Owners of private pools want floor, walls and waterline cleaned without a mains cable in the water, and leaves taken off the surface in the same run. They need a cordless tracked pool cleaning robot with a skimmer buoy on a tether. The buoy also keeps radio contact with the owner's phone, and the owner must be able to stop every drive from the surface.

The buyer is a large pool equipment company that reviews its suppliers every year and handles returns in its own workshops. Wearing parts must therefore change with a screwdriver, and the pump must be quick to reach. The owner empties the catch by hand at the poolside, without tools.

We are a plastics moulder with an assembly hall. We have no two-material moulding machines, and products are put together by hand.

| Target or limit | Value |
|---|---|
| Yearly volume | 20,000 |
| Water | chlorinated, up to 35 °C, full sun |
| Depth and protection | 3 m, IP68 |
| Running time per charge | 2.5 h |
| Voltage of anything in the water | 30 V DC at most |
| Flow through a clean filter | 200 L/min at least |
| Particles held back | 200 µm and larger |
| Catch in the robot | 3.5 L at least, 1 kg wet |
| Travel speed | 8 m/min at least |
| Robot, without cable | 550 long, 430 wide, 290 mm high at most |
| Mass with buoy and tether | 13 kg at most |
| Lifted from the pool by hand | 150 N |
| Hauled up by its tether, full of water | 200 N |
| Screws to undo to reach the pump | 8 at most |

## Design

The robot has to sink, yet climb a wall. It has to be sealed at 3 m, yet drive two tracks and a pump through the seal. Most of the design follows from these two conflicts.

**Where the water goes**

Water enters through a 150 x 28 slot in the floor, passes a rubber flap into a basket, leaves through 180 µm mesh into the flooded body, and is blown out of the top. I could put the pump ahead of the filter, but then twigs would pass an impeller with 1 mm of tip gap. Filter first.

The basket could sit on top of the sealed motor box. That box is about 205 x 138 in plan and 133 above the floor at its lid, so 3.5 L would add 124 and reach 257, with pump and outlet still to come under the 290 limit. I put the basket behind the box instead. At roughly 214 x 115 x 166 inside, less the inlet sleeve, it holds about 3.9 L. A hinged lid lets it lift straight out.

The pump is a 70 mm axial impeller in a 72 mm duct, laid out for 230 L/min against 4 kPa at 2,200 rpm. With its seals it asks 0.17 N m, which is 0.17 x 230 rad/s = 39 W. The 60 W brushless motor is rated 0.2 N m.

**Heavy enough to sink, light enough to climb**

The air in the box carries much of the weight. Two foam blocks of about 0.43 L, set high, add some 8 N of lift and help keep the robot upright. I estimate that it ends 4 N heavier than water. The jet leaves at 1 m/s, so it presses with 3.8 kg/s x 1 m/s = 3.8 N. Rubber skirts end 3 above the floor; the suction under them should add about 10 N. Holding 4 N on a wall then needs a friction coefficient near 0.3, and more where the front blades push back. That needs a pool test.

**One ring gear for track and brush**

Turning on the spot needs one motor a side. A 35:1 gearmotor gives 0.65 N m at 132 rpm. Put straight on the wheel, it would run at 55 m/min and pull only 10 N. So a 14-tooth acetal pinion drives a 74-tooth ring inside the wheel: 0.65 x 74/14 x 0.9 = 3 N m at 25 rpm, or 45 N a side at the track's middle line, and 10.4 m/min. The wheel runs on a stub of the side plate, so the track's pull never reaches the motor shaft and its seals.

The peak is 7 N m at the wheel, or about 1.5 N m and 140 N at the pinion. Over 12 mm of shared face, with a form factor of 0.33, that is 140 / (12 x 1.5 x 0.33) = 24 MPa, against a yield of about 60 for acetal. At the rated 3 N m it is 10 MPa; whether the teeth last at that in water of 35 °C isn't shown, so their fatigue and wear have to be worked out.

The front brushes could have their own motor, at the price of more sealed shafts. Instead a second pinion in the same ring turns each front roller half at 132 rpm, so the blades scrub well faster than the robot travels. They reach 1 past the tracks. The rear halves turn with the rear wheels. If a front roller takes an estimated 0.2 N m, about 29 N a side is left for travel, against 4 N of weight, about 2 N of water drag and the blades' friction.

The track is moulded endless in TPU and stretched on by 0.7%, for about 30 N in each run. A corded belt with a tensioner would pull harder but adds pieces and pivots in gritty water. At 45 N the slack run of a new track keeps about 8 N, but TPU relaxes, and with a quarter of the tension gone it keeps none. At the 105 N peak it goes slack and teeth may jump. That stays open: I must work out the tension left after long use, then add a tensioner or lower the motors' current limit.

**Three shafts through one sealed box**

At 3 m the water presses on the box lid with 0.03 N/mm² x 209 x 142 = 890 N. That closes the joint, but it would bow flat walls, so lid and floor are ribbed. Box and lid are glass-filled PP. A 3.5 cord in a 2.8 groove is squeezed 20%, under eighteen screws never more than 46 apart.

Each of the box's three motors sits on a turned phosphor bronze carrier with one bearing and two lip seals. A moulded seat would save the turning, but here bearing and seals share one axis from one chucking, and the bronze leads heat to the water. All three carriers are alike, 60,000 a year.

A nut on each carrier would need a spanner 32 across, and wearing parts must change with a screwdriver. So a stainless fork 2 thick slides into a groove of the carrier outside the box, under two cross-recessed screws. At 3 m the water pushes a carrier in with 0.03 N/mm² x 625 mm² = 19 N. The fork rests on the box and takes that, so the screws only keep it in place. Their holes are blind and leave at least 1.9 of wall.

Pump 50 W, tracks 20, skimmer 5 and electronics 3 make 78 W. Twenty-four cells, six in series, hold 225 Wh; 90% of that lasts 2.6 h. Twenty cells would last 2.2 h. Seven in series would charge to 29.4 V, too near the limit; six reach 25.2 V.

**A float that must not swamp**

Radio doesn't carry through pool water, so the radio board rides in the buoy and talks down the tether by RS-485. Two floats flank a tunnel with the leaf basket. A 6 W potted motor turns a small centrifugal pump that draws surface water through the basket; I estimate 0.014 N m against its rated 0.03. The pump's water returns through a walled channel, which keeps it out of the floats. The floats fill to the waterline through low grilles, so foam slabs carry the buoy. The stop button on its deck drops the relay of tracks and pump and cuts the skimmer.

**Making and building it**

At 20,000 a year nearly everything is injection moulded, with walls of mostly 2 to 3 and draft of mostly 0.6 to 1°. Outer shells are ASA for the sun, gears and wheels acetal, side plates glass-filled PP. With no two-material moulding, coloured trims and seals are separate pieces. Roller sleeves are EPDM, pressed between radial slides. Flat seals and pads are die-cut, the carriers' forks stamped. Motors, cells, sensors, sockets, bearings, mesh and stainless screws are bought.

The box is closed and leak-tested first, then screwed into the chassis. Three M12 sockets lead out of it, so wiring is plugged in from outside. Rollers, side plates, tracks and wheels follow. The shell then closes the body, under six screws from below, and its leads lie in loops so that it lifts 150 before they are unplugged. Basket, tether and buoy come last.

**Check against the brief**

- Floor, walls, waterline and leaves: to be tested. Each 0.1 L of robot that rises out of the water adds 1 N, so its grip at the waterline must be worked out first.
- Radio contact with the phone: to be tested.
- Size: met, 489 x 382 x 260 over blades, covers and cable plug.
- Mass: met by estimate, 11.5 kg with buoy and tether.
- Running time: 2.6 h on paper, with little in hand for an ageing pack; to be tested. A pack that has lost 4% misses 2.5 h, so it needs more capacity or a smaller load, unless the buyer says that the limit is for a new pack.
- Voltage: met, 25.2 V fully charged.
- Catch: 3.9 L, met. The 1 kg lift is to be tested.
- Particles: the mesh is 180 µm in the robot and 200 µm in the buoy's basket. Leakage past seals and seams is to be tested.
- Flow: designed for 230 L/min, to be tested.
- Speed: 10.4 m/min at 21.6 V. It falls as the pack empties, so the low end is to be tested.
- Pump access: met for the impeller, six screws; missed for the pump's motor, 26 against 8. The motor and the battery lie under the box lid, so they need the foam blocks and the duct off and twenty more; the battery's strap has another two. The lid's joint needs its eighteen screws. So the pump's carrier has to come out of the lid from above, where the shell's six screws and the duct's two would reach it. Its fork's two screws would make ten, so how it is held is still to be worked out, as are its seat, its seal and the motor's lead, and I must ask the buyer whether the limit covers the motor at all.
- Wearing parts with a screwdriver: met for tracks, brushes, gears and shaft seals. The screws of the drive carriers' forks face the chassis walls, so for these the side plates come off and the box is lifted out first. With the box open and the pinion or impeller off its shaft, two screws free a carrier, which changes with its seals and motor as one unit. Whether the box then passes its leak test again is to be tested. Missed for the hatch wiper and the foam ring round the inlet: both are glued, and need a screwed or clipped frame.
- Emptying without tools: both baskets come out by hand; the pull of lid catch and basket clips is to be tested.
- Hand lift of 150 N: to be tested at the tail grip.
- Tether haul of 200 N: to be tested. Ribs 22 deep round the socket keep the deck to an estimated 21 MPa.
- Depth, IP68 and the surface stop: to be tested.
- Chlorine, heat and sun: to be tested, above all the acetal gears under shock dosing.
- Volume: moulds and bought parts are chosen for 20,000 a year; the assembly rate is to be tested.

Three weak spots remain. About 0.2 L of air stays in the body at first and must work out through small holes, so the robot starts lighter on its tracks. The gears and plain bearings run in pool water. And a downward tether pull of only 0.4 N leaves the top of the buoy's inlet an estimated 7 above the water. With a solid sheath the cable would weigh about 93 g/m and displace 64, so 1.4 m of it would pull that hard. A foamed outer sheath brings it to 60 g/m, and it floats; the pull of towing is to be tested. Four changes aren't in the model yet: the pump's motor still lies behind all 26 screws, nothing keeps the tracks taut once they relax, an aged pack misses 2.5 h, and the hatch wiper and the inlet's foam ring are glued.

design.py (build123d, millimetres) builds the pieces and their assembly, and ends with product, the parts list, where each made piece names the folder of its shop programs. Its other words: bodies: what moves as one, the first standing still; joins: how the copies of a body hold; joints: a tree, each at 0 in the pose drawn; stops: copies that meet at the end of a range; couples: gears, screws, belts and cables; rolls: how it runs on the floor; cables: drawn only; order: each copy with the way it comes from, and how far; show: about six seconds of the product at work; along: threaded on before the wire is fixed; limbs: a latch, tab or flap that bends as part of its piece; yearly: how many are made in a year; spec: the ratings, loads, sizes and flows of such a product; drives: what moves each axis; tools: tool points with their payload. Part 1 of 4:

FILE: design.py
"""Cordless tracked pool cleaner with a skimmer buoy. x across, y rearward from the drive wheels' axis, z up."""

import math
from functools import cache

from build123d import *


# Moulding
DRAFT, FINE_DRAFT, SHUT_OFF = 1, 0.6, 3  # the last where one half of the mould shuts on the other
WALL, SKIN, THIN = 3, 2.6, 2.2  # load-bearing tubs, covers, baskets
CORNER_R, SKIN_R, ROOT_R = WALL / 2, SKIN / 2, 0.8  # inside corners between walls, between skins, and at the roots of ribs and bosses
LAP, LAP_PLAY = 2, 0.2  # half-lap at the seams
GATE_CHANNEL_W, GATE_ROOM = 5, 0.6  # over the scar of a gate that lies in a seat
PILOT, BOSS, CLEAR = 2.8, 7.4, 3.9  # for 3.5 thread-forming screws
SMALL_PILOT, SMALL_BOSS, SMALL_CLEAR = 2.3, 6.2, 3.3  # for 2.9 thread-forming screws
SIDES = (1, -1)  # left, right

# Running gear
WHEEL_Z, ROLLER_Z, WHEELBASE = 72, 45, 362
CENTRES = math.hypot(WHEELBASE, WHEEL_Z - ROLLER_Z)
TRACK_TILT = -math.degrees(math.atan2(WHEEL_Z - ROLLER_Z, WHEELBASE))
TRACK_X, TRACK_W, CARCASS, CLEAT_H, TRACK_TOOTH_H = 145, 38, 4, 3.5, 3.9
TRACK_SHORT = 3.6  # between its centres, as moulded: the wheels stretch it by 0.7%, to about 30 N
WHEEL_R, REAR_R = WHEEL_Z - CLEAT_H - CARCASS, ROLLER_Z - CLEAT_H - CARCASS
TRACK_TEETH, WHEEL_TEETH, REAR_TEETH = 94, 37, 22
WHEEL_X, WHEEL_W, WHEEL_TOOTH_H, WEB_Z, WHEEL_FLANGE = 146, 32, 4.2, 17, 2.4
TOOTH_L = WHEEL_X + WHEEL_W - TRACK_X - 0.4
MODULE, RING_TEETH, PINION_TEETH, SHIFT, BACKLASH = 1.5, 74, 14, 0.3, 0.25
MESH = MODULE * (RING_TEETH - PINION_TEETH) / 2
ROLLER_Y = -math.sqrt(MESH**2 - (WHEEL_Z - ROLLER_Z) ** 2)
PINION_X, PINION_W, PINION_HUB_X = 144.5, 13.5, 116
PLATE_X, PLATE_R, PLATE_REAR_R, BOSS_X = 141, 69, 42, 112
STUB_D, BUSH_D, STUB_END, RUN_PLAY = 20, 25.6, 176.5, 0.3
PLATE_SCREWS = [(24, 104), (28, 42), (120, 40), (120, 98), (296, 40), (296, 72)]  # y, z
TOWERS, TOWER, TOWER_X, SPIGOT_AT, SPIGOT_D = (118, 277), (24, 32), 170, 235, 16  # along the line of the wheels
COVER_CLIP_Y, COVER_CLIP_W, COVER_CLIP_T, COVER_BARB = 11, 16, 2, 0.7
PLATE_FLOAT = 0.6  # of a side plate on the chassis, so that the motor's carrier centres it
COVER_PEGS = [(96, 34), (96, -34)]
FACE_R, FACE_X, COVER_X = 64.5, WHEEL_X + WHEEL_W, TRACK_X + TRACK_W + 0.5
FACE_RIBS, FACE_SCREW_R, CAP_D, CAP_SEAT, CAP_BORE, CAP_CATCH = (60, 180, 300), 28, 43, 6, 38, -3
CAP_CLIPS, CLIP_W = (0, 120, 240), 6

# Rollers
ROLLER_X, ROLLER_L, TUBE_D, TUBE_WALL, DISC_D = 5, 123, 61, 2, 68
BLADE_ROWS, BLADES, SLIT, SLEEVE_WALL, SLEEVE_STRETCH, LOCK_TABS, SCRUB = 18, 7, 1.4, 2.5, 0.02, 5, 1
JOURNAL_D, HEX, HEX_L, ROLLER_BUSH_D, BUSH_SEAT_X = 16, 11, 11, 21, 133
BUSH_FLANGE_D, BUSH_FLANGE, BUSH_L, PINION_SEAT_D = 26, 1.6, PLATE_X + WALL - BUSH_SEAT_X, 27.4
PIN_D, PIN_L, BRACKET_T, PIN_BOSS_D, PIN_BOSS_H = 8, 32, 4, 14, 3
BRACKET_FOOT, BRACKET_SCREW = (50, 76, 18), (64, 11)  # from the roller's axis

# Body. Rows: z, tilt, corner x and y, side x, shoulder y, tail y, tail's bow, reach of the tail's corners
FLOOR_Z, BELT_Z, DECK_Z, DECK_TILT, NOSE_BOW, FLANK_DRAFT = 18, 151, 224, 6, 16, 1.5
BELT = (BELT_Z, 0, 123, -45, 138, 45, 388, 12, 60)
BELT_TOP = (157, 0, 122.8, -44.7, 137.7, 45, 387.7, 12, 60)
CROWN_PULL = (200, 3.5, 122, -23, 135.5, 46, 371, 12, 60)
CROWN_TOP = (DECK_Z - 2, DECK_TILT, 122, 12, 126.5, 48, 366, 12, 56)
DECK_EDGE = (DECK_Z, DECK_TILT, 119, 16, 123.5, 48, 362.5, 12, 54)
CHIN = (94, 114, -36, 36)  # z, corner x and y, shoulder y
TAIL_ROWS = [(FLOOR_Z, 312, 1, 24), (50, 312.6, 1, 26), (76, 318, 1, 30), (101, 334, 3, 38), (134, 364, 9, 50)]  # z, tail y, bow, reach
BAY_R = 49
HANDLE_Y, HANDLE_W, HANDLE_L = 344, 160, 26
SHELL_POSTS = [(121, 85, 186, 25.5), (121, 177, 176, 26), (121, 280, 168, 23)]  # x, y, joint z, depth of the pilot; all between the rollers
GROOVES, TAIL_GROOVES, GROOVE_PITCH, GROOVE_Y, GROOVE_SLOPE, GROOVE_DEPTH = 24, 4, 9, 106, 42, 0.7
FIELD_W, FIELD_Z, FIELD_SINK = 224, 176, 2.2
PANEL_Z, PANEL_TOP, PANEL_BOTTOM, PANEL_HALF, PANEL_TAPER, NOSE_R = 119, 147, 99, 115, 7, 840
RANGER_D, RANGER_Y, PANEL_SCREW_X, PANEL_RIB_Y = 22, -42, 72, -28
LIGHT_AT, LIGHT_TILT, LIGHT_YAW = (72, -46.3, 165.5), 25, 5
LIGHTS, LIGHT_PITCH, LIGHT_W, LIGHT_H, LIGHT_SKEW, LIGHT_SINK, LIGHT_BACK = 5, 15, 12, 9, 18, 2, 4.2
SWITCH_Y, SWITCH_Z, SWITCH_W, SWITCH_H = -54.5, 158.5, 15, 7
TRIM_T, TRIM_Y = 1.6, 352

# Top, measured on the deck
RIM_HALF, RIM_FRONT, RIM_REAR, RIM_BOW, RIM_H, HOOD_INSET = 120, 23, 178, 8, 7, 5
HOOD_CROWN = [(12, 6.5, 0.3), (58, 22, 11), (100, 29, 12), (142, 28, 8), (184, 22, 4)]  # y, height, fall to the sides
HOOD_FLANK = ((0, 0, 22), (1.5, 0.03, 22), (26, 17, 34))  # rise above the rim, inset, reach of the corners
HOOD_SCREWS = [(s * 92, y) for s in SIDES for y in (62, 150)]
GRILLE_SLOTS, GRILLE_PITCH, GRILLE_W, GRILLE_L, GRILLE_Y = 12, 13, 7, 54, 126
HINGE_Y, HINGE_Z, HINGE_D, HINGE_X, EAR_W, LID_OPEN, LID_PAD_X = 185, 2.4, 4.4, 70, 4, 135, 58
LID_HALF, LID_REAR, TAB_W, TAB_L, TAB_OVER, TAB_PEG_X, TAB_PEG_D = 116, 324, 70, 30, 10, 18, 3
POWER_AT, BUTTON_D = (-98, 340), 12
CATCH_W, CATCH_T, CATCH_L, CATCH_BEND, CATCH_BARB, BARB = 16, 1.6, 14, 6, 1.4, 0.6
NUT_Y, NUT_D, NUT_Z, NUT_TOP, FLUTES = 66, 55, 228, 259, 16
SOCKET_Z, SOCKET_THREAD, SOCKET_SHANK, SOCKET_PITCH, TETHER_D = 222, 32, 20, 1.5, 9  # M32 x 1.5 coupling, M20 x 1.5 shank
DECK_RIB_Y, DECK_RIB_H, DECK_BRACES = 19, 22, (-55, -19, 19, 55)  # round the socket: 21 MPa when the robot hangs on its tether
AIR_HOLES, AIR_HOLE_D = [(0, 27), (-70, 52), (-37, 52), (37, 52), (70, 52), (0, 368)], 4  # at the top of the nose, of the cells between the ribs and of the handle
SHELL_SPRUE, RIM_SPRUE = (46, 96, DECK_Z - 0.9), (97, 106, RIM_H + 0.5)
NUT_THREAD, CAP_THREAD = (5, 16), (0, 13)  # from, to
CAP_H, CAP_FLOOR, CAP_SEAL_T = 36, 16, 4

# Motor unit
BOX_HALF, BOX_FRONT, BOX_REAR, BOX_Z, BOX_TOP = 102.5, 17, 155, 32, 130  # at its floor
BOX_Y, BOX_L = (BOX_FRONT + BOX_REAR) / 2, BOX_REAR - BOX_FRONT
CORD, GROOVE_W, GROOVE_D, GROOVE_R, CORD_OUT, BOX_FLANGE, SCREW_OUT = 3.5, 4.4, 2.8, 0.6, 2, 12, 8.3
BOX_FEET = [(s * 85, y) for s in SIDES for y in (36, 136)]
END_SCREWS, SIDE_SCREWS = (-88, -44, 0, 44, 88), (-64, -18.5, 18.5, 64)  # from the middle of each wall
BULKHEAD_Y, BULKHEAD_H = 68.6, 45  # against 0.3 bar under the floor
LID_RIBS, LID_RIB_H, UPSTAND_H = (46, 68, 90), 7, 8  # x, against 0.3 bar and the O-ring's push
MOTOR_D, MOTOR_PCD, MOTOR_PILOT_D, MOTOR_PILOT_L = 42, 35, 25, 2
SHAFT_D, SHAFT_FLAT, SHAFT_L, FLAT_L = 8, 7, 36.5, 14
GEARMOTOR_X, GEARMOTOR_L, PUMP_Y, PUMP_Z, PUMP_L = 93.3, 76, 126, 170, 62
CARRIER_D, CARRIER_FLATS, CARRIER_FLANGE, CARRIER_L, NOSE_D, EDGE = 44, 38, 6, 22, 22, 0.5
CARRIER_SHANK, SHANK_END = 25, 18.5
BEARING_Z, BEARING_D, BEARING_W = 2.2, 19, 6  # seat of bearing 698
SEAL_D, SEAL_W, CARRIER_LIP, CARRIER_LIP_D = 16, 5, 1.5, 12  # seat of two shaft seals 8 x 16 x 5
FORK_SEAT, RING_CORD, RING_BORE, RING_DEPTH, RING_BOSS = 13.5, 2, 28.2, 2.7, 34  # housing of O-ring 25 x 2, squeezed 20%
FORK, FORK_T, FORK_NECK, FORK_SCREW_X = (42, 24), 2, 21, 18  # holds a carrier by the groove in its shank
BATTERY, BATTERY_Y, PAD, PAD_X, PAD_FITTED = (148, 68, 56), 112, (30, 60, 4), 55, 2.8
BATTERY_Z = BOX_Z + WALL + PAD_FITTED
STRAP_Z, STRAP_LEG_X, STRAP_FOOT_Z = BATTERY_Z + BATTERY[2] + PAD_FITTED, 87, 55
BOARD, BOARD_Y, BOARD_Z, BOARD_T = (170, 50), 68, 121, 1.6
BOARD_HOLES = [(s * 80, y) for s in SIDES for y in (-20, 20)]
SOCKETS = {"battery": (60, 79), "pump": (-42, 79), "left": (60, 50), "right": (-60, 50), "tether": (0, 50), "ranger": (-28, 50), "nose": (28, 50)}  # x, y of the pins
PORTS, PORT_Y, PORT_D, PORT_FLAT, PORT_FLANGE = ("tether", "ranger", "nose"), 33, 16, 15, 4  # M12 sockets with an M16 x 1.5 shank
PORT_THREAD, PORT_RING, PORT_CORD, LEAD_PLUG_L = 12, 18, 1.5, 38
DUCT_D, DUCT_Z, DUCT_THROAT, DUCT_TOP, DUCT_LEG_X, DUCT_FOOT_Z = 72, 184, 194, 218, 53, 143
IMPELLER_D, IMPELLER_Z, IMPELLER_H, IMPELLER_BLADES, BLADE_ANGLE = 70, 193, 21, 3, 16  # 230 l/min against 4 kPa at 2200 rpm and 0.14 N m
BLADE_ROOT, BLADE_CORNER, BLADE_TIP = (4, 5), (24, 23), (40, 20)  # half a blade, in its own plane
FOAM_X, FOAM_Y, FOAM_Z, FOAM, FOAM_PEG, FOAM_VENT_D = 93.5, 85, 141, (63, 156, 48), 40, 12  # leaves the robot 4 N heavy in water

# Filter
BASKET_HALF, BASKET_Y, BASKET_L, BASKET_Z, BASKET_DRAFT, BASKET_SINK = 108, 250.5, 117, 28, 0.7, 1  # at its floor
INTAKE_Y, INTAKE, CHIMNEY_Z, FLAP_Z = 224, (150, 28), 38, 50
SLEEVE = INTAKE[0] + 2 * THIN + 0.8, INTAKE[1] + 2 * THIN + 0.8
CHIMNEY_SEAL_T, CHIMNEY_SEAL_FITTED, WIPER_T, WIPER_W, WIPER_BITE = 6, 4, 1.5, 7.4, 0.5
INTAKE_SCREWS = [(s * 96, INTAKE_Y + y) for s in SIDES for y in (-11, 11)]
INTAKE_PLATE, SKIRT_L, SKIRT_T, SKIRT_FITTED = (238, 60), 226, 1.6, 1.25
FLAP, FLAP_PLUGS, FLAP_EDGE, PLUG_D, DRAIN_Y = (158, 38, 1.5), (-60, 0, 60), 14, 3, 168
GRIP_SINK, MESH_T, BASKET_SPRUE_Y = 14, 0.3, 266

# Buoy, measured from the middle of its feet. Rows: z, half width, front y, rear y, reach of the corners
BUOY_AT, BUOY_PITCH, BUOY_YAW = (136, 293, 489), 0.7, -2
HULL_ROWS = [(5, 118, -151, 150, 44), (69, 124, -156, 160, 46), (76.5, 129.9, -160.9, 166.9, 48), (80, 130, -161, 167, 48)]
BUOY_BAND, BUOY_PULL, BUOY_TOP = (89, 129, -160, 166.8, 48), (110, 120, -146, 154, 48), (118, 66, -92, 104, 40)
KEEL_Z, SEAM_Z, CEILING_Z, MOUTH_Z = HULL_ROWS[0][0], HULL_ROWS[-1][0], 93, 74
INLET_HALF, INLET_Z = 55, CEILING_Z  # the arch at the tail, which leads when towed
TUNNEL = [(88, -143, 6), (68, -60, 20), (68, 96, 20), (93, 140, 6)]
FEET, FOOT_D, FOOT_BORE, BUOY_POST_Z = [(s * 100, y) for s in SIDES for y in (-102, 105)], 20, 11, 76
VENTS = [(-102, 7), (-83, 8), (-63, 9), (-41, 11), (-18, 13), (8, 15), (36, 17)]  # y, length
VENT_H, FLOOD_YS, FLOOD_SLOTS, FLOOD_PITCH, BUOY_TRIM_Y = 7, (-126, -92), 5, 3.8, 120
NET_HALF, NET_FRONT, NET_REAR, NET_Z, NET_HOOKS, NET_CLIP_W, NET_BARB, KEEPER_Z = 62, -113, 92, 8, (-85, 70), 12, 0.8, 104
SKIMMER_Y, CASING_D, CASING_Z, CASING_SCREW_R, CASING_SCREWS = -14, 92, 70, 36, (45, 135, 225, 315)
SCREEN_Z, SCREEN_TOP = 62, 86
CHANNEL, CHANNEL_Y, CHANNEL_GAP = (42, 105), -85, 0.3  # inside its walls, which end so far under the deck
CHANNEL_PORT, CHANNEL_PORT_YS = (38, 20), (-44, -126)  # in the tunnel's roof: out of the skimmer's casing, and down ahead of the basket
BLOCK, BLOCK_Y = (30, 14, 9), -76
SKIMMER_MOTOR, SKIMMER_PCD, SKIMMER_SHAFT, VANE_D, VANE_Z, VANE_H, VANE_HUB = (28, 17), 19, 4, 46, 73, 8.5, 7
WELL, WELL_Y, WELL_TOP, RADIO, RADIO_Y, RADIO_Z = (92, 66), 66, 108.5, (72, 40), 76, 99
WELL_GASKET_T, WELL_GAP = 2, 1.4
RADIO_HOLES = [(-32, -10), (32, 16)]
RADIO_SOCKETS = {"tether": 14, "skimmer": -2, "stop": -13}  # x of the plugs
WELL_SCREWS = [(s * x, WELL_Y + y) for s in SIDES for x, y in ((22, -36.2), (49.2, -16), (49.2, 16), (22, 36.2))]
GROMMET, GROMMET_GRIP, GROMMET_HOLES = (28, 10), 0.4, {"tether": (7, 5.2), "skimmer": (-1.5, 3), "stop": (-8.5, 3)}  # x, diameter of the lead's round sheath
GROMMET_BITE, GROMMET_LIP = (1, 0.4), (2.2, 1.5)  # of its web and of its flanges beyond the notch, at each side and at the foot
RELIEF_AT, RELIEF_NECK, COLLAR, POCKET_Y = (74, 144, 83), 11, (22, 6), 108  # the collar's rear face
CLAMP_Z, CLAMP_PITCH, STOP_AT = RELIEF_AT[2] + RELIEF_NECK / 2 - 0.3, 22, (-44, -64)
BUOY_FOAM = [(70.4, -59), (89.6, -139), (101, -139), (114, -124), (118.6, -100), (118.6, 104), (114.5, 126), (103, 140), (96, 140), (75, 99), (70.4, 78)]
BUOY_FOAM_Z, BUOY_FOAM_H = 70, (44, 52)  # front and rear half: it floats at z 77, at z 82 while the skimmer runs, and the arch stays 7 clear at a downward pull of 0.4 N

FOOT = (Align.CENTER, Align.CENTER, Align.MIN)
CUT = Mode.SUBTRACT
DECK = Pos(0, 0, DECK_Z) * Rot(-DECK_TILT, 0, 0)
BUOY = Pos(*BUOY_AT) * Rot(BUOY_PITCH, 0, BUOY_YAW)


# ---------------------------------------------------------------- features

def lean(height, draft=DRAFT):
    return height * math.tan(math.radians(draft))


def polar(radius, angle):
    return radius * math.cos(math.radians(angle)), radius * math.sin(math.radians(angle))


def up(z, spots=((0, 0),)):
    return [Pos(x, y, z) for x, y in spots]


def down(z, spots=((0, 0),)):
    return [Pos(x, y, z) * Rot(180, 0, 0) for x, y in spots]


def outward(side, x, y, z, turn=0):
    """A place whose Z points out of that side, and whose X points rearward, turned up by turn."""
    return Location(Plane((side * x, y, z), x_dir=(0, 1, 0), z_dir=(side, 0, 0))) * Rot(0, 0, side * turn)


def rearward(x, y, z):
    return Pos(x, y, z) * Rot(-90, 0, 0)


def forward(x, y, z):
    return Pos(x, y, z) * Rot(90, 0, 0)


def posts(places, d, height, draft=DRAFT, mode=Mode.ADD):
    """Round posts or pockets, d across at each place and narrowing along its Z."""
    with Locations(*places):
        if draft:
            Cone(d / 2, d / 2 - lean(height, draft), height, align=FOOT, mode=mode)
        else:
            Cylinder(d / 2, height, align=FOOT, mode=mode)


def holes(places, d, depth):
    posts(places, d, depth, 0, CUT)


def pilots(places, depth, d=PILOT):
    """Cored holes for thread-forming screws."""
    posts(places, d + 0.1, depth, FINE_DRAFT, CUT)


def pads(places, width, length, height, r=0, draft=DRAFT, mode=Mode.ADD):
    """Rectangular pads, ribs or pockets with corners of radius r, narrowing along each place's Z."""
    ends = []
    for z, less in ((0, 0), (height, lean(height, draft))):
        with BuildSketch(Plane.XY.offset(z)) as end:
            RectangleRounded(width - 2 * less, length - 2 * less, max(r - less, 0.3)) if r else Rectangle(width - 2 * less, length - 2 * less)
        ends.append(end.sketch)
    pad = loft(ends, ruled=True, mode=Mode.PRIVATE)
    with Locations(*places):
        add(pad, mode=mode)


def turned(profile, mode=Mode.ADD):
    """A profile of (r, z) points revolved about Z; a third value rounds that corner."""
    with BuildSketch(Plane.XZ) as section:
        Polygon(*[point[:2] for point in profile], align=None)
        for r, z, radius in (point for point in profile if len(point) == 3):
            fillet(section.vertices().sort_by_distance((r, z))[0], radius)
    revolve(section.sketch, Axis.Z, mode=mode)


def round_corners(part, radius, where):
    """Rounds those sharp inside corners of the part whose middle meets the condition."""
    normals, corners = {}, []
    for face in part.faces():
        for edge in face.edges().filter_by(lambda edge: edge.length > 0.01 and where(edge @ 0.5)):
            normal = face.normal_at(edge @ 0.5)
            other = normals.setdefault(edge, normal)
            if normal.get_angle(other) > 42 and normal.cross(other).dot(edge % 0.5) < 0:
                corners.append(edge)
    fillet(corners, radius)


def round_roots(part, z, radius):
    """Rounds the roots of all that stands on the level face at height z, or hangs from it."""
    round_corners(part, radius, lambda at: abs(at.Z - z) < 0.01)


def clips(places, profile, width, root=0, draft=FINE_DRAFT, mode=Mode.ADD):
    """Sprung clips: a profile of (x, z) points at each place, with sides that narrow away from the level of the root."""
    with BuildPart() as sides:
        pads(up(root) + down(root), 800, width, 20, 0, draft)
    with BuildPart() as clip:
        with BuildSketch(Plane.XZ):
            Polygon(*profile, align=None)
        extrude(amount=width, both=True)
        add(sides.part, mode=Mode.INTERSECT)
    with Locations(*places):
        add(clip.part, mode=mode)


def outline(half, plane, inset=0):
    """A symmetric outline through corners (x, y, reach), each blended over its reach, and set in by inset."""
    corners = half + [(-x, y, reach) for x, y, reach in half[::-1] if x]
    blends = []
    for before, (x, y, reach), after in zip(corners[-1:] + corners, corners, corners[1:] + corners):
        a, b = Vector(x - before[0], y - before[1]).normalized(), Vector(after[0] - x, after[1] - y).normalized()
        corner = Vector(x, y) + Vector(-a.Y - b.Y, a.X + b.X) * (inset / (1 + a.dot(b)))
        reach = max(reach - inset * a.cross(b).Z / (1 + a.dot(b)), 0.8)
        blends.append((corner - a * reach, corner, corner + b * reach))
    with BuildSketch(plane) as shape:
        with BuildLine():
            for blend, following in zip(blends, blends[1:] + blends):
                Bezier(*blend)
                Line(blend[-1], following[0])
        make_face()
    return shape.sketch


def arch(start, pull, end, steps=4):
    """Rows at even steps on the curve from start to end that is drawn toward pull."""
    return [[(1 - k / steps) ** 2 * a + 2 * k / steps * (1 - k / steps) * b + (k / steps) ** 2 * c for a, b, c in zip(start, pull, end)] for k in range(steps + 1)]


def lap_ring(plan, outer, inner, height):
    with BuildPart() as ring:
        extrude(plan(outer), height, dir=(0, 0, 1))
        extrude(plan(inner), height, dir=(0, 0, 1), mode=CUT)
    return ring.part


def tapered_outline(front_r, rear_r, z=0, centres=CENTRES):
    """The outline round both wheels, with X along the line of their centres."""
    angle = math.degrees(math.acos((front_r - rear_r) / centres))
    (x0, y0), (x1, y1) = polar(front_r, angle), polar(rear_r, angle)
    with BuildSketch(Plane.XY.offset(z)) as shape:
        with BuildLine():
            ThreePointArc((x0, y0), (-front_r, 0), (x0, -y0))
            Line((x0, -y0), (centres + x1, -y1))
            ThreePointArc((centres + x1, -y1), (centres + rear_r, 0), (centres + x1, y1))
            Line((centres + x1, y1), (x0, y0))
        make_face()
    return shape.sketch


def toothed(teeth, flank, z):
    """A wheel's outline with a tooth on X; flank holds two or three (radius, half thickness in degrees) from root to tip."""
    with BuildSketch(Plane.XY.offset(z)) as shape:
        edges, side = [], Edge.make_three_point_arc if len(flank) == 3 else Edge.make_line
        for k in range(teeth):
            rise, fall = ([polar(r, 360 * k / teeth + way * half) for r, half in flank[::-way]] for way in (-1, 1))
            tip = Edge.make_three_point_arc(rise[-1], polar(flank[-1][0], 360 * k / teeth), fall[0])
            root = Edge.make_three_point_arc(fall[-1], polar(flank[0][0], 360 * (k + 0.5) / teeth), polar(flank[0][0], 360 * (k + 1) / teeth - flank[0][1]))
            edges += [side(*rise), tip, side(*fall), root]
        add(Face(Wire(edges)))
    return shape.sketch


def involute(teeth, root, tip, thicker, z, inset=0):
    """Involute teeth of 20 degrees with the profile shift, thicker by so much at the pitch circle."""
    alpha = math.radians(20)
    base, inv = MODULE * teeth / 2 * math.cos(alpha), lambda angle: math.tan(angle) - angle
    half = lambda r: math.degrees((math.pi / 2 + 2 * SHIFT * math.tan(alpha) + (thicker - 2.2 * inset) / MODULE) / teeth + inv(alpha) - inv(math.acos(min(base / r, 1))))
    return toothed(teeth, [(r - inset, half(r)) for r in (root, (root + tip) / 2, tip)], z)


def flatted(d, across, z):
    """A shaft's section with one flat."""
    with BuildSketch(Plane.XY.offset(z)) as shape:
        Circle(d / 2)
        with Locations((across, 0)):
            Rectangle(d, d, mode=CUT)
    return shape.sketch


def hexagon(across, z=0):
    with BuildSketch(Plane.XY.offset(z)) as shape:
        RegularPolygon(across / 2, 6, major_radius=False)
    return shape.sketch


# ---------------------------------------------------------------- body

def body_plan(row, inset=0, drop=0):
    z, tilt, corner_x, corner_y, side, shoulder, tail, bow, reach = row
    corners = [(0, corner_y - NOSE_BOW, corner_x - 12), (corner_x, corner_y, 5), (side, shoulder, 16), (side, tail, reach), (0, tail + bow, 50)]
    return outline(corners, Plane.XY.offset(z - drop).rotated((-tilt, 0, 0)), inset)


def tub_row(z, tail, bow, reach):
    share = (BELT_Z - z) / (BELT_Z - CHIN[0])
    corner_x, corner_y, shoulder = (a + (b - a) * share for a, b in zip((BELT[2], BELT[3], BELT[5]), CHIN[1:]))
    return z, 0, corner_x, corner_y, BELT[4] - lean(BELT_Z - z, FLANK_DRAFT), shoulder, tail, bow, reach


@cache
def tub_form(wall=0):
    """The chassis as a solid, or what lies inside a wall of that thickness."""
    rows = [tub_row(z + wall * (1 if z == FLOOR_Z else 0.6), *tail) for z, *tail in TAIL_ROWS] + [BELT]
    r = BAY_R + wall
    on_bay = lambda angle: Vector(ROLLER_Y, ROLLER_Z) + polar(r, angle)
    with BuildPart() as form:
        loft([body_plan(row, wall) for row in rows], ruled=True)
        with BuildSketch(Plane.YZ):  # the bay of the front roller
            with BuildLine():
                ThreePointArc(on_bay(1), on_bay(45), on_bay(88))
                Polyline(on_bay(88), on_bay(88) + (-60, 2), (-95, 0), on_bay(1) + (0.8, -ROLLER_Z), on_bay(1))
            make_face()
        extrude(amount=PLATE_X, both=True, mode=CUT)
        pads(up(70, [(0, HANDLE_Y)]), HANDLE_W + 2 * wall + 3, HANDLE_L + 2 * wall + 3, 86, 11 + wall, mode=CUT)
    return form.part


@cache
def shell_form(wall=0):
    """The upper shell as a solid, or what lies inside a wall of that thickness."""
    rows = arch(BELT_TOP, CROWN_PULL, CROWN_TOP)
    crown = [body_plan(row, wall * (1 - (k / 8) ** 2), wall * (0.2 + 0.15 * k)) for k, row in enumerate(rows)]
    with BuildPart() as form:
        loft([body_plan(BELT, wall), crown[0]], ruled=True)
        loft(crown)
        loft([crown[-1], body_plan(DECK_EDGE, wall / 2, wall)], ruled=True)
        pads(down(200, [(0, HANDLE_Y)]), HANDLE_W + 2 * wall + 2, HANDLE_L + 2 * wall + 2, 54, 11 + wall, mode=CUT)
    return form.part


def shell_posts():
    return [(s * x, y, z, depth) for x, y, z, depth in SHELL_POSTS for s in SIDES]


def post_radius(z, top):
    """Of the screw well in a post, at height z."""
    return 5 + lean(top - z, FINE_DRAFT)


def bracket_places():
    return [Location(Plane((0, y, ROLLER_Z), x_dir=(0, s, 0), z_dir=(s, 0, 0))) for s, y in zip(SIDES, (ROLLER_Y, WHEELBASE))]


def bracket_screws():
    return [(s * BRACKET_SCREW[1], y) for y in (ROLLER_Y + BRACKET_SCREW[0], WHEELBASE - BRACKET_SCREW[0]) for s in SIDES]


def on_track_line(side, x):
    return outward(side, x, 0, WHEEL_Z, TRACK_TILT)


def nose(depth):
    """What lies more than depth behind the bowed, forward-leaning nose."""
    tilt = math.degrees(math.atan2(CHIN[2] - BELT[3], BELT_Z - CHIN[0]))
    with BuildPart() as solid:
        with Locations(Pos(0, BELT[3] - NOSE_BOW * 0.55, BELT_Z) * Rot(tilt, 0, 0) * Pos(0, NOSE_R, 0)):
            Cylinder(NOSE_R - depth, 200)
    return solid.part


def panel_field(inset=0):
    """The sensor panel's outline, as a prism through the nose."""
    corners = [(PANEL_HALF - PANEL_TAPER, PANEL_BOTTOM, 15), (PANEL_HALF, PANEL_TOP, 6)]
    return extrude(outline(corners, Plane.XZ.offset(10), inset), 60, dir=(0, -1, 0), mode=Mode.PRIVATE)


@cache
def flank_cutters(side):
    """The pilots, the spigot's slot and the hole for the pinion's seat in one side of the chassis."""
    with BuildPart() as pins:
        posts([outward(side, PLATE_X + 3, y, z) * Rot(180, 0, 0) for y, z in PLATE_SCREWS], PILOT + 0.15, PLATE_X + 3 - BOSS_X, FINE_DRAFT)
        pads([on_track_line(side, 126) * Pos(SPIGOT_AT, 0)], SPIGOT_D + 2 * PLATE_FLOAT + 0.6, SPIGOT_D + 0.3, 18, SPIGOT_D / 2, 0)
        posts([outward(side, 122, MESH, WHEEL_Z)], PINION_SEAT_D + 2 * PLATE_FLOAT, 22, 0)
    return pins.part


def flank_grooves(side):
    """A seam under the belt line, and slanting grooves that grow toward the tail; the last ones start lower."""
    with BuildPart() as grooves:
        with BuildSketch(Plane(outward(side, BELT[4], 0, BELT_Z) * Rot(side * FLANK_DRAFT, 0, 0)).offset(1)):
            for k in range(GROOVES + TAIL_GROOVES):
                start, end = 0 if k < GROOVES else 22, min(10 + 3.5 * k, 66)
                with Locations(Pos(GROOVE_Y + k * GROOVE_PITCH, -6.5 * side) * Rot(0, 0, side * GROOVE_SLOPE) * Pos(-(start + end) / 2, 0)):
                    Rectangle(end - start, 2.6)
            with Locations((190, -3 * side)):
                Rectangle(270, 1)
        extrude(amount=-8)
        add(tub_form(GROOVE_DEPTH), mode=CUT)
    return grooves.part


@cache
def nose_cutters():
    """The window for the ranger, and the holes for the panel's bosses and screws."""
    spots = [(s * PANEL_SCREW_X, PANEL_Z) for s in SIDES]
    with BuildPart() as pins:
        pads([forward(0, -38, PANEL_Z + 3)], 62, 40, 24, 6, 0)
        posts([rearward(x, -60, z) for x, z in spots], BOSS + 2, 22, 0)
        posts([rearward(x, -40, z) for x, z in spots], CLEAR, 18, 0)
    return pins.part


def make_chassis():
    floor_top = FLOOR_Z + WALL
    with BuildPart() as room:
        add(tub_form(WALL))
        # inside corners: round the floor, along the roller's bay, and behind the handle's slot
        bay, slot = (room.edges().sort_by_distance(near)[0] for near in ((0, BELT[3], CHIN[0] + WALL), (0, HANDLE_Y + HANDLE_L / 2 + WALL, TAIL_ROWS[-1][0] - 2 * WALL)))
        fillet(room.edges().group_by(Axis.Z)[0] + [bay, slot], CORNER_R)
        for x, y, z, _ in shell_posts():
            posts(up(FLOOR_Z, [(x, y)]), 2 * (post_radius(FLOOR_Z, z) + THIN), z - FLOOR_Z, FINE_DRAFT, CUT)
    with BuildPart() as chassis:
        add(tub_form())
        for side in SIDES:  # bosses for the side plates
            posts([outward(side, BOSS_X, y, z) for y, z in PLATE_SCREWS], BOSS + 1.4, PLATE_X - BOSS_X, FINE_DRAFT)
        add(room.part, mode=CUT)
        add(lap_ring(lambda inset: body_plan(BELT, inset), WALL / 2, WALL - LAP_PLAY, LAP))
        for x, y, z, _ in shell_posts():  # hollow posts for the shell's screws
            posts(up(BELT_Z - 1, [(x, y)]), 2 * (post_radius(BELT_Z - 1, z) + THIN), z - BELT_Z + 1, FINE_DRAFT)
            posts(up(FLOOR_Z - 1, [(x, y)]), 2 * post_radius(FLOOR_Z - 1, z), z - WALL - FLOOR_Z + 1, FINE_DRAFT, CUT)
        holes([down(z, [(x, y)])[0] for x, y, z, _ in shell_posts()], CLEAR, WALL + 1)
        # floor: intake chimney, drain and screw bosses
        pads(up(floor_top, [(0, INTAKE_Y)]), INTAKE[0] + 2 * THIN, INTAKE[1] + 2 * THIN, CHIMNEY_Z - floor_top, 8)
        pads(up(FLOOR_Z, [(0, INTAKE_Y)]), *INTAKE, CHIMNEY_Z - FLOOR_Z + 1, 6, mode=CUT)
        pads(up(FLOOR_Z, [(x, DRAIN_Y - 4) for x in (-50, 0, 50)]), 44, 20, WALL, 3, 0, CUT)
        holes(up(FLOOR_Z, [(x, DRAIN_Y + FLAP_EDGE) for x in FLAP_PLUGS]), PLUG_D + 0.1, WALL)
        posts(up(floor_top, INTAKE_SCREWS + bracket_screws()), BOSS, BASKET_Z - floor_top)
        round_roots(chassis.part, floor_top, ROOT_R)
        holes(up(FLOOR_Z, INTAKE_SCREWS + bracket_screws()), PILOT, BASKET_Z - FLOOR_Z)
        posts(up(floor_top, BOX_FEET), BOSS + 5.4, 2.5)
        posts(up(floor_top, BOX_FEET), BOSS + 0.6, 2.5, -8, CUT)
        holes(up(FLOOR_Z, BOX_FEET), CLEAR, WALL)
        # nose: seat, ribs and window for the sensor panel
        pads(up(95, [(s * PANEL_SCREW_X, PANEL_RIB_Y + 1.5) for s in SIDES]), 16, 3.5, PANEL_Z - 88, 0, FINE_DRAFT)
        with BuildPart(mode=CUT):
            add(panel_field(-0.2))
            pads([forward(0, -10, PANEL_BOTTOM)], GATE_CHANNEL_W, 2 * (GATE_ROOM + 0.2), 60, 0, 0)  # for the scar of its gate
            add(nose(1.4), mode=CUT)
        add([nose_cutters(), *(flank_cutters(side) for side in SIDES)], mode=CUT)
        add([flank_grooves(side) for side in SIDES], mode=CUT)
    return chassis.part


def light_place(side):
    """On the nose's surface in the middle of a row of lights, with Z pointing in."""
    return Pos(side * LIGHT_AT[0], *LIGHT_AT[1:]) * Rot(0, 0, side * LIGHT_YAW) * Rot(-90 - LIGHT_TILT, 0, 0)


def light_spots():
    return [((k - (LIGHTS - 1) / 2) * LIGHT_PITCH, 0) for k in range(LIGHTS)]


def slanted(side, width, height, r, z, y=0):
    """A rounded parallelogram whose top leans toward the robot's middle."""
    with BuildSketch(Pos(0, y, z)) as shape:
        Polygon(*[(a * width / 2 + side * lean(b * height / 2, LIGHT_SKEW), b * height / 2) for a, b in ((-1, -1), (1, -1), (1, 1), (-1, 1))], align=None)
        fillet(shape.vertices(), r)
    return shape.sketch


@cache
def light_cutters(side):
    """The sunken field and its windows, which flare at their sills so that they draw straight forward."""
    window = loft([slanted(side, LIGHT_W + 0.3 + 1.6 * flare, LIGHT_H + 0.3 + 2 * flare, 1.2, z, flare) for z, flare in ((LIGHT_SINK - 0.1, 0.65), (LIGHT_BACK + 0.3, 0))], mode=Mode.PRIVATE)
    field = loft([slanted(side, LIGHTS * LIGHT_PITCH + more, LIGHT_H + 3.6 + more, r, z) for z, more, r in ((-1, 4.6, 3), (LIGHT_SINK, 0.6, 1))], mode=Mode.PRIVATE)
    with BuildPart() as pins:
        add(light_place(side) * field)
        with Locations(*[light_place(side) * at for at in up(0, light_spots())]):
            add(window)
    return pins.part


def switch_cutter():
    with BuildPart() as pin:
        pads([rearward(0, SWITCH_Y - 4, SWITCH_Z)], SWITCH_W, SWITCH_H, 14, SWITCH_H / 2 - 0.1, 0)
    return pin.part


def deck_height(y):
    return DECK_Z - lean(y, DECK_TILT)


def basket_size(z, inset=0):
    """Width and length of the filter basket at height z."""
    more = 2 * (lean(z - BASKET_Z, BASKET_DRAFT) - inset)
    return 2 * BASKET_HALF + more, BASKET_L + more


def keeper_place():
    """The middle of the slot for the lid's catch, at the level of its lower edge."""
    return DECK * Pos(0, LID_REAR + CATCH_T - 1.9, -CATCH_L + 0.1)


def keeper_slot():
    """It flares upward, to lead the catch in."""
    with BuildPart() as slot:
        pads([Pos(keeper_place().position)], CATCH_W + 2, 4.4, CATCH_L + 2, 0, -12)
    return slot.part


def nose_field(wall=0):
    """What the sunken field of the nose takes from the shell's solid, or from the room inside a wall of that thickness."""
    with BuildPart() as field:
        pads([Pos(0, -26, FIELD_Z - wall)], FIELD_W + 2 * wall, 76, 60, 0, -2)
        add(Pos(0, FIELD_SINK) * shell_form(wall), mode=CUT)
    return field.part


def power_place():
    return DECK * Pos(*POWER_AT)


def make_shell():
    hatch_z, keeper = deck_height(BASKET_Y + BASKET_L / 2) - 12, keeper_place().position
    with BuildPart() as room:
        add(shell_form(SKIN))
        add(nose_field(SKIN), mode=CUT)
        for x, y, z, _ in shell_posts():  # screw bosses
            posts(up(z, [(x, y)]), BOSS, 45, -FINE_DRAFT, CUT)
        for y in (NUT_Y - DECK_RIB_Y, NUT_Y + DECK_RIB_Y):  # ribs from the socket to the flanks
            pads(up(deck_height(y) - SKIN - DECK_RIB_H, [(0, y)]), 2 * BELT[4], 1.6, DECK_RIB_H + 1, 0, -FINE_DRAFT, CUT)
        pads(up(deck_height(NUT_Y) - DECK_RIB_H, [(x, NUT_Y) for x in DECK_BRACES]), 1.6, 2 * DECK_RIB_Y, DECK_RIB_H + 1, 0, -FINE_DRAFT, CUT)
        pads([light_place(side) * Pos(0, 0, 1) for side in SIDES], LIGHTS * LIGHT_PITCH + 13, LIGHT_H + 12, LIGHT_BACK - 1, 5, 45, CUT)
        pads(up(keeper.Z, [(0, keeper.Y)]), CATCH_W + 6, 8.4, CATCH_L + 2, 2, -12, CUT)
    with BuildPart() as shell:
        add(shell_form())
        add(nose_field(), mode=CUT)
        add(room.part, mode=CUT)
        # inside corners under the deck: round the handle's slot, and along the ribs
        under = lambda at: abs((DECK.inverse() * Pos(at)).position.Z + SKIN) < 0.05
        round_corners(shell.part, SKIN_R, lambda at: under(at) and at.Y > LID_REAR + WALL)
        round_corners(shell.part, ROOT_R, lambda at: under(at) and abs(at.Y - NUT_Y) < DECK_RIB_Y + 1.5 and abs(at.X) < DECK_BRACES[-1])
        add(lap_ring(lambda inset: body_plan(BELT, inset), WALL / 2 - LAP_PLAY, WALL + LAP_PLAY, LAP + LAP_PLAY), mode=CUT)
        for x, y, z, depth in shell_posts():
            pilots(up(z, [(x, y)]), depth)
        add([switch_cutter(), *(light_cutters(side) for side in SIDES)], mode=CUT)
        pads(up(200, [(s * 110, 4) for s in SIDES]), 1.6, 7, 25, 0, 0, CUT)  # air slits
        # deck: hatch, catch slot, pump outlet, seat of the socket, the hood's screws, the power button and the air holes
        pads(up(hatch_z, [(0, BASKET_Y)]), *basket_size(deck_height(BASKET_Y), -0.8), 40, 11, 0, CUT)
        add(keeper_slot(), mode=CUT)
        holes(up(195, [(0, PUMP_Y)]), DUCT_D + 2 * THIN + 1.6, 30)
        posts(up(deck_height(NUT_Y) - SKIN, [(0, NUT_Y)]), 40, SOCKET_Z - deck_height(NUT_Y) + SKIN, 2)
        posts(up(205, [(0, NUT_Y)]), 35.4, SOCKET_Z - SKIN - 205, 2, CUT)
        holes(up(210, [(0, NUT_Y)]), SOCKET_SHANK + 0.4, 20)
        posts(down(SHELL_SPRUE[2], [SHELL_SPRUE[:2]]), 4.6, SHELL_SPRUE[2] - deck_height(SHELL_SPRUE[1]) + 1, -DRAFT)  # for the sprue, under the hood
        for spots, d in ((HOOD_SCREWS, CLEAR + 0.3), ([POWER_AT], BUTTON_D + 0.5), (AIR_HOLES, AIR_HOLE_D)):
            holes([Pos((DECK * Pos(x, y, -SKIN / 2)).position) * Pos(0, 0, -5) for x, y in spots], d, 10)
    return shell.part


def make_tail_trim():
    with BuildPart() as trim:
        loft([body_plan(row, -TRIM_T - 0.05) for row in (BELT, BELT_TOP)], ruled=True)
        loft([body_plan(row, -0.05) for row in (BELT, BELT_TOP)], ruled=True, mode=CUT)
        pads(down(BELT_TOP[0] + 1, [(0, TRIM_Y - 250)]), 400, 500, 10, 0, SHUT_OFF, CUT)
    return trim.part


def funnel(wall=0):
    """The horn in front of the ranger, grown by wall."""
    with BuildPart() as horn:
        loft([outline([(w + wall, PANEL_Z - h - wall, r), (w + flare + wall, PANEL_Z + h + wall, r)], Plane.XZ.offset(-y))
              for y, w, flare, h, r in ((-57, 20, 3, 17, 7), (RANGER_Y + wall, 13, 0.2, 13, 12))], ruled=True)
    return horn.part


def panel_mound(inset=0):
    """The outline of the panel's raised middle, as a prism through the nose."""
    return extrude(outline([(28, PANEL_BOTTOM + 2, 8), (33, PANEL_TOP - 2, 5)], Plane.XZ.offset(10), inset), 60, dir=(0, -1, 0), mode=Mode.PRIVATE)


def make_sensor_panel():
    back, front, rise, step = 1.4, -1, 2.6, 0.6
    with BuildPart() as fields:  # two shallow fields beside the mound
        for side in SIDES:
            pads([forward(side * 80, -30, 108)], 90, 48, 40, 8, 0)
        add(nose(front + step), mode=CUT)
    spots = [(s * PANEL_SCREW_X, PANEL_Z) for s in SIDES]
    with BuildPart() as back_side:
        add(funnel(THIN))
        posts([forward(x, PANEL_RIB_Y, z) for x, z in spots], BOSS, 25, -FINE_DRAFT)
        add(nose(0), mode=Mode.INTERSECT)
    with BuildPart() as round_horn:
        add(panel_field() & nose(back - rise))
        add(funnel(THIN), mode=CUT)
        fillet(round_horn.faces().sort_by(Axis.Y)[0].inner_wires()[0].edges(), ROOT_R)
    with BuildPart() as hollow:  # behind the mound
        add(panel_mound(THIN) & nose(back - rise))
        fillet(hollow.faces().sort_by(Axis.Y)[0].edges(), SKIN_R)
        add(round_horn.part, mode=Mode.INTERSECT)
    with BuildPart() as panel:
        add((panel_field() & nose(front)) - nose(back))
        add(fields.part, mode=CUT)
        add((panel_mound() & nose(front - rise)) - nose(0))
        add(hollow.part, mode=CUT)
        add(back_side.part)
        add(funnel(), mode=CUT)
        posts([rearward(0, RANGER_Y + 1, PANEL_Z)], RANGER_D + 4, 4.2)  # collar for the ranger
        holes([rearward(0, RANGER_Y - 1, PANEL_Z)], RANGER_D, 10)
        pilots([forward(x, PANEL_RIB_Y, z) for x, z in spots], 16)
    return panel.part


@cache
def make_left_lens():
    """Five hollow keys on a strip; they stand out along -Z."""
    key, hollow = (loft([slanted(1, LIGHT_W - less - taper, LIGHT_H - less - taper, r, z) for z, taper in ((root, 0), (tip, 0.2))], mode=Mode.PRIVATE)
                   for less, r, root, tip in ((0, 1.2, 0, LIGHT_SINK - LIGHT_BACK - 0.8), (3.6, 0.6, 1.6, -1.2)))
    with BuildPart() as lens:
        pads(up(0), LIGHTS * LIGHT_PITCH + 4, LIGHT_H + 5, 1.6, 2, 2)
        with Locations(*light_spots()):
            add(key)
            add(hollow, mode=CUT)
    return lens.part


def make_right_lens():
    with BuildPart() as lens:
        add(mirror(make_left_lens(), Plane.YZ, mode=Mode.PRIVATE))
    return lens.part


def rim_plan(z, inset=0, reach=13):
    return outline([(0, RIM_FRONT - RIM_BOW, 75), (RIM_HALF, RIM_FRONT, reach), (RIM_HALF, RIM_REAR, reach)], Plane.XY.offset(z), inset)


def make_rim():
    ears = [(s * HINGE_X, HINGE_Y - 2) for s in SIDES]
    with BuildPart() as rim:
        loft([rim_plan(0), rim_plan(RIM_H - 2.5, 0.6), rim_plan(RIM_H - 0.8, 1.5), rim_plan(RIM_H, 3)], ruled=True)
        pads(up(0, ears), EAR_W, 14, RIM_H + 0.5, 0, 1.5)  # ears of the lid's hinge
        loft([rim_plan(0, 2.6), rim_plan(RIM_H - THIN, 3.2)], ruled=True, mode=CUT)
        round_roots(rim.part, RIM_H - THIN, SKIN_R)
        pads(up(0, [(0, (RIM_FRONT + RIM_REAR) / 2)]), 160, RIM_REAR - RIM_FRONT - 22, RIM_H, 10, 0, CUT)
        holes(up(0, HOOD_SCREWS), BOSS + 0.6, RIM_H)
        posts(down(RIM_SPRUE[2], [RIM_SPRUE[:2]]), 3.6, 1, -DRAFT)  # for the sprue, under the hood
        with BuildSketch(Plane.YZ):
            with Locations((HINGE_Y, HINGE_Z)):
                Circle(HINGE_D / 2 + 0.2)
            with Locations((HINGE_Y, 0)):
                Trapezoid(HINGE_D + 0.7, HINGE_Z, 86.5, align=(Align.CENTER, Align.MIN))
        extrude(amount=RIM_HALF, both=True, mode=CUT)
    return rim.part


@cache
def hood_form(wall=0, flank=HOOD_FLANK):
    """The hood as a solid, or what lies inside a wall of that thickness."""
    sections = []
    for y, height, fall in HOOD_CROWN:
        with BuildSketch(Plane.XZ.offset(-y)) as section:
            with BuildLine():
                edge = height - fall - wall
                ThreePointArc((-RIM_HALF, edge), (0, height - wall), (RIM_HALF, edge))
                Polyline((RIM_HALF, edge), (RIM_HALF, -5), (-RIM_HALF, -5), (-RIM_HALF, edge))
            make_face()
        sections.append(section.sketch)
    with BuildPart() as form:
        loft([rim_plan(RIM_H + rise, HOOD_INSET + inset + 1.2 * wall, reach) for rise, inset, reach in flank], ruled=True)
        loft(sections, mode=Mode.INTERSECT)
    return form.part


def make_hood():
    with BuildPart() as bosses:
        posts(up(0, HOOD_SCREWS), BOSS, 35, -FINE_DRAFT)
        add(hood_form(SKIN / 2) + Pos(0, RIM_REAR / 2, RIM_H / 2) * Box(2 * RIM_HALF, RIM_REAR, RIM_H, mode=Mode.PRIVATE), mode=Mode.INTERSECT)
    with BuildPart() as room:  # its flank runs straight out through the hood's lower edge
        add(hood_form(SKIN, ((-2, -2.4, 20), HOOD_FLANK[-1])))
        fillet(room.faces().sort_by(Axis.Z)[-1].edges(), SKIN_R)
    with BuildPart() as hood:
        add(hood_form())
        add(room.part, mode=CUT)
        add(bosses.part)
        for x, y in HOOD_SCREWS:
            pilots(up(0, [(x, y)]), 12 if y < NUT_Y else 21)
        pads(up(RIM_H, [((k - (GRILLE_SLOTS - 1) / 2) * GRILLE_PITCH, GRILLE_Y) for k in range(GRILLE_SLOTS)]), GRILLE_W, GRILLE_L, 30, 3, 0, CUT)
        holes([DECK.inverse() * Pos(0, NUT_Y, NUT_Z - 2)], NUT_D + 1.5, 30)
    return hood.part


def tab_pegs():
    return [(s * TAB_PEG_X, LID_REAR - 7) for s in SIDES]

def make_filter_lid():
    middle, length = (HINGE_Y + LID_REAR) / 2, LID_REAR - HINGE_Y
    front, rear = ((BASKET_Y + way * BASKET_L / 2) / math.cos(math.radians(DECK_TILT)) for way in (-1, 1))
    with BuildPart() as lid:
        loft([outline([(LID_HALF, HINGE_Y, 2.5), (LID_HALF, LID_REAR, 16)], Plane.XY.offset(z), inset) for z, inset in ((0, 0), (1.2, 0.03), (SKIN, 1.2))], ruled=True)
        pads(up(0, [(s * HINGE_X, HINGE_Y) for s in SIDES]), EAR_W + 1, 19, SKIN, 0, 0, CUT)
        with Locations((0, HINGE_Y, HINGE_Z)):  # hinge rod
            Cylinder(HINGE_D / 2, 2 * LID_HALF - 8, rotation=(0, 90, 0))
        pads(down(0, [(x, middle - 2) for x in (-84, -28, 28, 84)]), 1.5, length - 34, 3)
        catch = [(-3, SKIN), (-3, 0), (-0.3, 0), (0, -CATCH_L - 4.2), (CATCH_T - 0.2, -CATCH_L - 4.2), (CATCH_T + CATCH_BARB, -CATCH_L - CATCH_BARB - 0.2),
                 (CATCH_T + CATCH_BARB, 0.2 - CATCH_L - CATCH_BARB), (CATCH_T, 0.2 - CATCH_L), (CATCH_T - 0.2, SKIN)]
        clips([Pos(0, LID_REAR) * Rot(0, 0, 90)], catch, CATCH_W, 0, SHUT_OFF)  # its ramp lets go at a pull of 30 N
        pads(down(0, [(s * LID_PAD_X, front) for s in SIDES] + [(0, rear)]), 16, 4.2, BASKET_SINK)  # beside ears and catch, they hold the basket down on its seal
        holes(up(0, tab_pegs()[:1]), TAB_PEG_D + 0.1, SKIN)  # a hole places the tab and a slot lines it up
        with BuildSketch():
            with Locations(tab_pegs()[1]):
                SlotOverall(TAB_PEG_D + 1, TAB_PEG_D + 0.1)
        extrude(amount=SKIN, mode=CUT)
    return lid.part


def make_lid_tab():
    """A half oval on the lid's rear edge; a finger in the handle's slot lifts it. It has the deck's origin."""
    rear, ends = LID_REAR + TAB_OVER, []
    for z, less in ((0, 0), (1.4, 0.03), (SKIN, 1)):
        ends.append(outline([(TAB_W / 2, rear - TAB_L, TAB_L - 5), (TAB_W / 2, rear, 3)], Plane.XY.offset(SKIN + z), less))
    with BuildPart() as tab:
        loft(ends, ruled=True)
        posts(down(SKIN, tab_pegs()), TAB_PEG_D, SKIN - 0.2)
    return tab.part


def make_cable_nut():
    height, (start, end) = NUT_TOP - NUT_Z, NUT_THREAD
    with BuildPart() as nut:
        turned([(NUT_D / 2, 0), (NUT_D / 2 - 1, height - 3), (NUT_D / 2 - 3, height), (10, height), (10, height - SKIN), (SOCKET_THREAD / 2 - 1, height - SKIN),
                (SOCKET_THREAD / 2 - 0.88, end), (SOCKET_THREAD / 2, end), (SOCKET_THREAD / 2, start), (SOCKET_THREAD / 2 + 2.3, start),
                (SOCKET_THREAD / 2 + 2.6, height - SKIN), (NUT_D / 2 - 4.2, height - SKIN), (NUT_D / 2 - 3.6, height - 4), (NUT_D / 2 - 2.6, 0)])
        pads([Rot(0, 0, 360 * (k + 0.5) / FLUTES) * Pos(NUT_D / 2 + 0.5, 0, height) * Rot(180, 0, 0) for k in range(FLUTES)], 5.2, 5.6, 14, 1.6, 2.5, CUT)
    return nut.part


def make_socket_cap():
    """Shuts the socket while the robot is stored; a hollow grip stands above its floor."""
    radius, height, core = SOCKET_THREAD / 2 + 2.8, CAP_H, (SOCKET_THREAD - SOCKET_PITCH) / 2
    with BuildPart() as cap:
        turned([(0, CAP_FLOOR + SKIN), (radius - 4, CAP_FLOOR + SKIN), (radius - 3.7, height), (radius - 2, height), (radius - 0.7, height - 2), (radius, 0), (SOCKET_THREAD / 2, 0),
                (SOCKET_THREAD / 2, CAP_THREAD[1]), (core, CAP_THREAD[1]), (core, CAP_FLOOR), (0, CAP_FLOOR)])
        pads([Rot(0, 0, 30 * k) * Pos(radius + 0.6, 0, height) * Rot(180, 0, 0) for k in range(12)], 4.4, 5, 18, 1.6, 2.5, CUT)
        posts(up(CAP_FLOOR + SKIN), 5, height - CAP_FLOOR - SKIN)
        pilots(down(height), 6, 2)  # blind, for the lanyard's barbed end
    return cap.part


def make_cap_seal():
    """The socket's rim squeezes it by a fifth"""
    with BuildPart() as seal:
        posts(up(0), SOCKET_THREAD - 1, CAP_SEAL_T, 0)
    return seal.part


# ---------------------------------------------------------------- tracks and wheels

def along_track(share, centres):
    """The place on the carcass' middle line at that share of the loop from its front, with X pointing out."""
    front, rear = WHEEL_R + CARCASS / 2, REAR_R + CARCASS / 2
    angle = math.degrees(math.acos((front - rear) / centres))
    front_arc, run = front * math.radians(180 - angle), centres * math.sin(math.radians(angle))
    way, gone = math.copysign(1, share), abs(share) * 2 * (front_arc + run + rear * math.radians(angle))
    if gone <= front_arc:
        return Rot(0, 0, way * (180 - math.degrees(gone / front))) * Pos(front, 0)
    if gone <= front_arc + run:
        return Rot(0, 0, way * angle) * Pos(front, -way * (gone - front_arc))
    return Pos(centres, 0) * Rot(0, 0, way * (angle - math.degrees((gone - front_arc - run) / rear))) * Pos(rear, 0)


def make_track():
    """Polyurethane of 90 Shore A, as moulded; its teeth end short of its outer edge, and run between the side plate and the wheels' flanges."""
    centres = CENTRES - TRACK_SHORT
    places = [along_track((k - TRACK_TEETH // 2 + 1) / TRACK_TEETH, centres) for k in range(TRACK_TEETH)]
    tip, root = CARCASS / 2 + CLEAT_H, -CARCASS / 2
    with BuildPart() as track:
        with BuildSketch():
            add(tapered_outline(WHEEL_R + CARCASS, REAR_R + CARCASS, 0, centres))
            add(tapered_outline(WHEEL_R, REAR_R, 0, centres), mode=CUT)
            with Locations(*places[1::2]):  # paired cleats
                Polygon((0, -3.4), (tip - 0.1, -2.6), (tip, -1.1), (CARCASS / 2 + 1, -0.8), (CARCASS / 2 + 1, 0.8), (tip, 1.1), (tip - 0.1, 2.6), (0, 3.4), align=None)
        extrude(amount=TRACK_W)
        with BuildSketch():  # driving teeth
            with Locations(*places):
                Polygon((0, 3.8), (root - TRACK_TOOTH_H, 2.3), (root - TRACK_TOOTH_H, -2.3), (0, -3.8), align=None)
        extrude(amount=TOOTH_L)
    return track.part


def sprocket(teeth, radius):
    """The ribbed rim that meshes with the track: a ramp on each rib stretches the track as the wheel goes in, and a flange keeps it on."""
    ends = []
    for z, ramp in ((0, 2.4), (6, 0), (WHEEL_W, 0)):
        less = lean(WHEEL_W - z, FINE_DRAFT)
        ends.append(toothed(teeth, [(r - less, math.degrees((half - less) / r)) for r, half in ((radius - WHEEL_TOOTH_H, 2), (radius - ramp, 1.45))], z))
    loft(ends, ruled=True)
    posts(up(WHEEL_W), 2 * radius + 0.1, WHEEL_FLANGE)


def make_drive_wheel():
    rim, pitch_r, hub_d = WHEEL_R - WHEEL_TOOTH_H, MODULE * RING_TEETH / 2, BUSH_D + 5.4
    with BuildPart() as wheel:
        sprocket(WHEEL_TEETH, WHEEL_R)
        gaps = RING_TEETH, pitch_r - MODULE * (0.9 - SHIFT), pitch_r + MODULE * (1.2 + SHIFT), BACKLASH / 2
        loft([involute(*gaps, z, lean(z - WEB_Z / 2, FINE_DRAFT)) for z in (0, WEB_Z)], ruled=True, mode=CUT)  # ring gear
        posts(down(WHEEL_W + WHEEL_FLANGE), 2 * (rim - 2.6), WHEEL_W + WHEEL_FLANGE - WEB_Z - WALL, mode=CUT)
        posts(down(WEB_Z), hub_d + 0.4, WEB_Z, FINE_DRAFT)
        round_corners(wheel.part, CORNER_R, lambda at: math.hypot(at.X, at.Y) < hub_d)
        posts(up(WEB_Z + WALL), hub_d, WHEEL_W - WEB_Z - WALL)
        round_roots(wheel.part, WEB_Z + WALL, CORNER_R)
        posts(up(0), BUSH_D + RUN_PLAY, WHEEL_W, FINE_DRAFT, CUT)
        with BuildSketch(Plane.XY.offset(WEB_Z)):  # windows between three spokes
            with PolarLocations(39, 3):
                SlotOverall(44, 19, rotation=90)
        extrude(amount=WALL, mode=CUT)
        holes(up(WEB_Z, [polar(FACE_SCREW_R, angle) for angle in FACE_RIBS]), CLEAR, WALL)
    return wheel.part


def hex_socket():
    """Takes the roller hub's hexagon, and the screw that holds it."""
    extrude(hexagon(HEX + 0.15), HEX_L, taper=FINE_DRAFT, mode=CUT)
    holes(up(0), CLEAR, PINION_W)


def shaft_socket(z, depth):
    """Takes a motor's flatted shaft, and closes on it at its floor."""
    loft([flatted(SHAFT_D + more, SHAFT_FLAT + more, z + rise) for rise, more in ((0, 0.03 + 2 * lean(depth, FINE_DRAFT)), (depth, 0.03))], mode=CUT)


def make_rear_wheel():
    """Its origin is the middle of the hub's inboard face."""
    start, rim = WHEEL_X - PINION_X, REAR_R - WHEEL_TOOTH_H
    with BuildPart() as ring:
        sprocket(REAR_TEETH, REAR_R)
    with BuildPart() as wheel:
        with Locations((0, 0, start)):
            add(ring.part)
        posts(up(0), 2 * (rim - 2.8), HEX_L, mode=CUT)
        posts(down(start + WHEEL_W + WHEEL_FLANGE), 2 * (rim - 2.4), start + WHEEL_W + WHEEL_FLANGE - PINION_W, mode=CUT)
        posts(down(HEX_L), 17.4, HEX_L)
        for z in (HEX_L, PINION_W):
            round_roots(wheel.part, z, SKIN_R)
        pads([Rot(0, 0, 60 * k) * Pos(19.6, 0, HEX_L) * Rot(180, 0, 0) for k in range(6)], 23.6, 1.6, 7)
        hex_socket()
    return wheel.part


def pinion_teeth(z):
    pitch_r = MODULE * PINION_TEETH / 2
    teeth = PINION_TEETH, pitch_r - MODULE * (1.25 - SHIFT), pitch_r + MODULE * (0.95 + SHIFT), -BACKLASH / 2
    loft([involute(*teeth, z + rise, lean(rise, FINE_DRAFT)) for rise in (0, PINION_W)], ruled=True)


def make_roller_pinion():
    with BuildPart() as pinion:
        pinion_teeth(0)
        hex_socket()
    return pinion.part


def make_drive_pinion():
    """Its long hub runs in a bush of the side plate, and reaches in to the motor's shaft."""
    reach, socket = PINION_X - PINION_HUB_X, GEARMOTOR_X + SHAFT_L - PINION_HUB_X
    with BuildPart() as pinion:
        pinion_teeth(0)
        posts(down(0), JOURNAL_D, reach, FINE_DRAFT)
        shaft_socket(-reach, socket)
        posts(down(PINION_W), 11, PINION_W + reach - socket - WALL, FINE_DRAFT, CUT)
        holes(up(-reach), 4.3, reach)
    return pinion.part


def plate_spot(y, z):
    """A place of the robot's left side in the side plate's coordinates."""
    at = (on_track_line(1, PLATE_X).inverse() * Pos(PLATE_X, y, z)).position
    return at.X, at.Y


def roller_seats():
    return [plate_spot(ROLLER_Y, ROLLER_Z), (CENTRES, 0)]
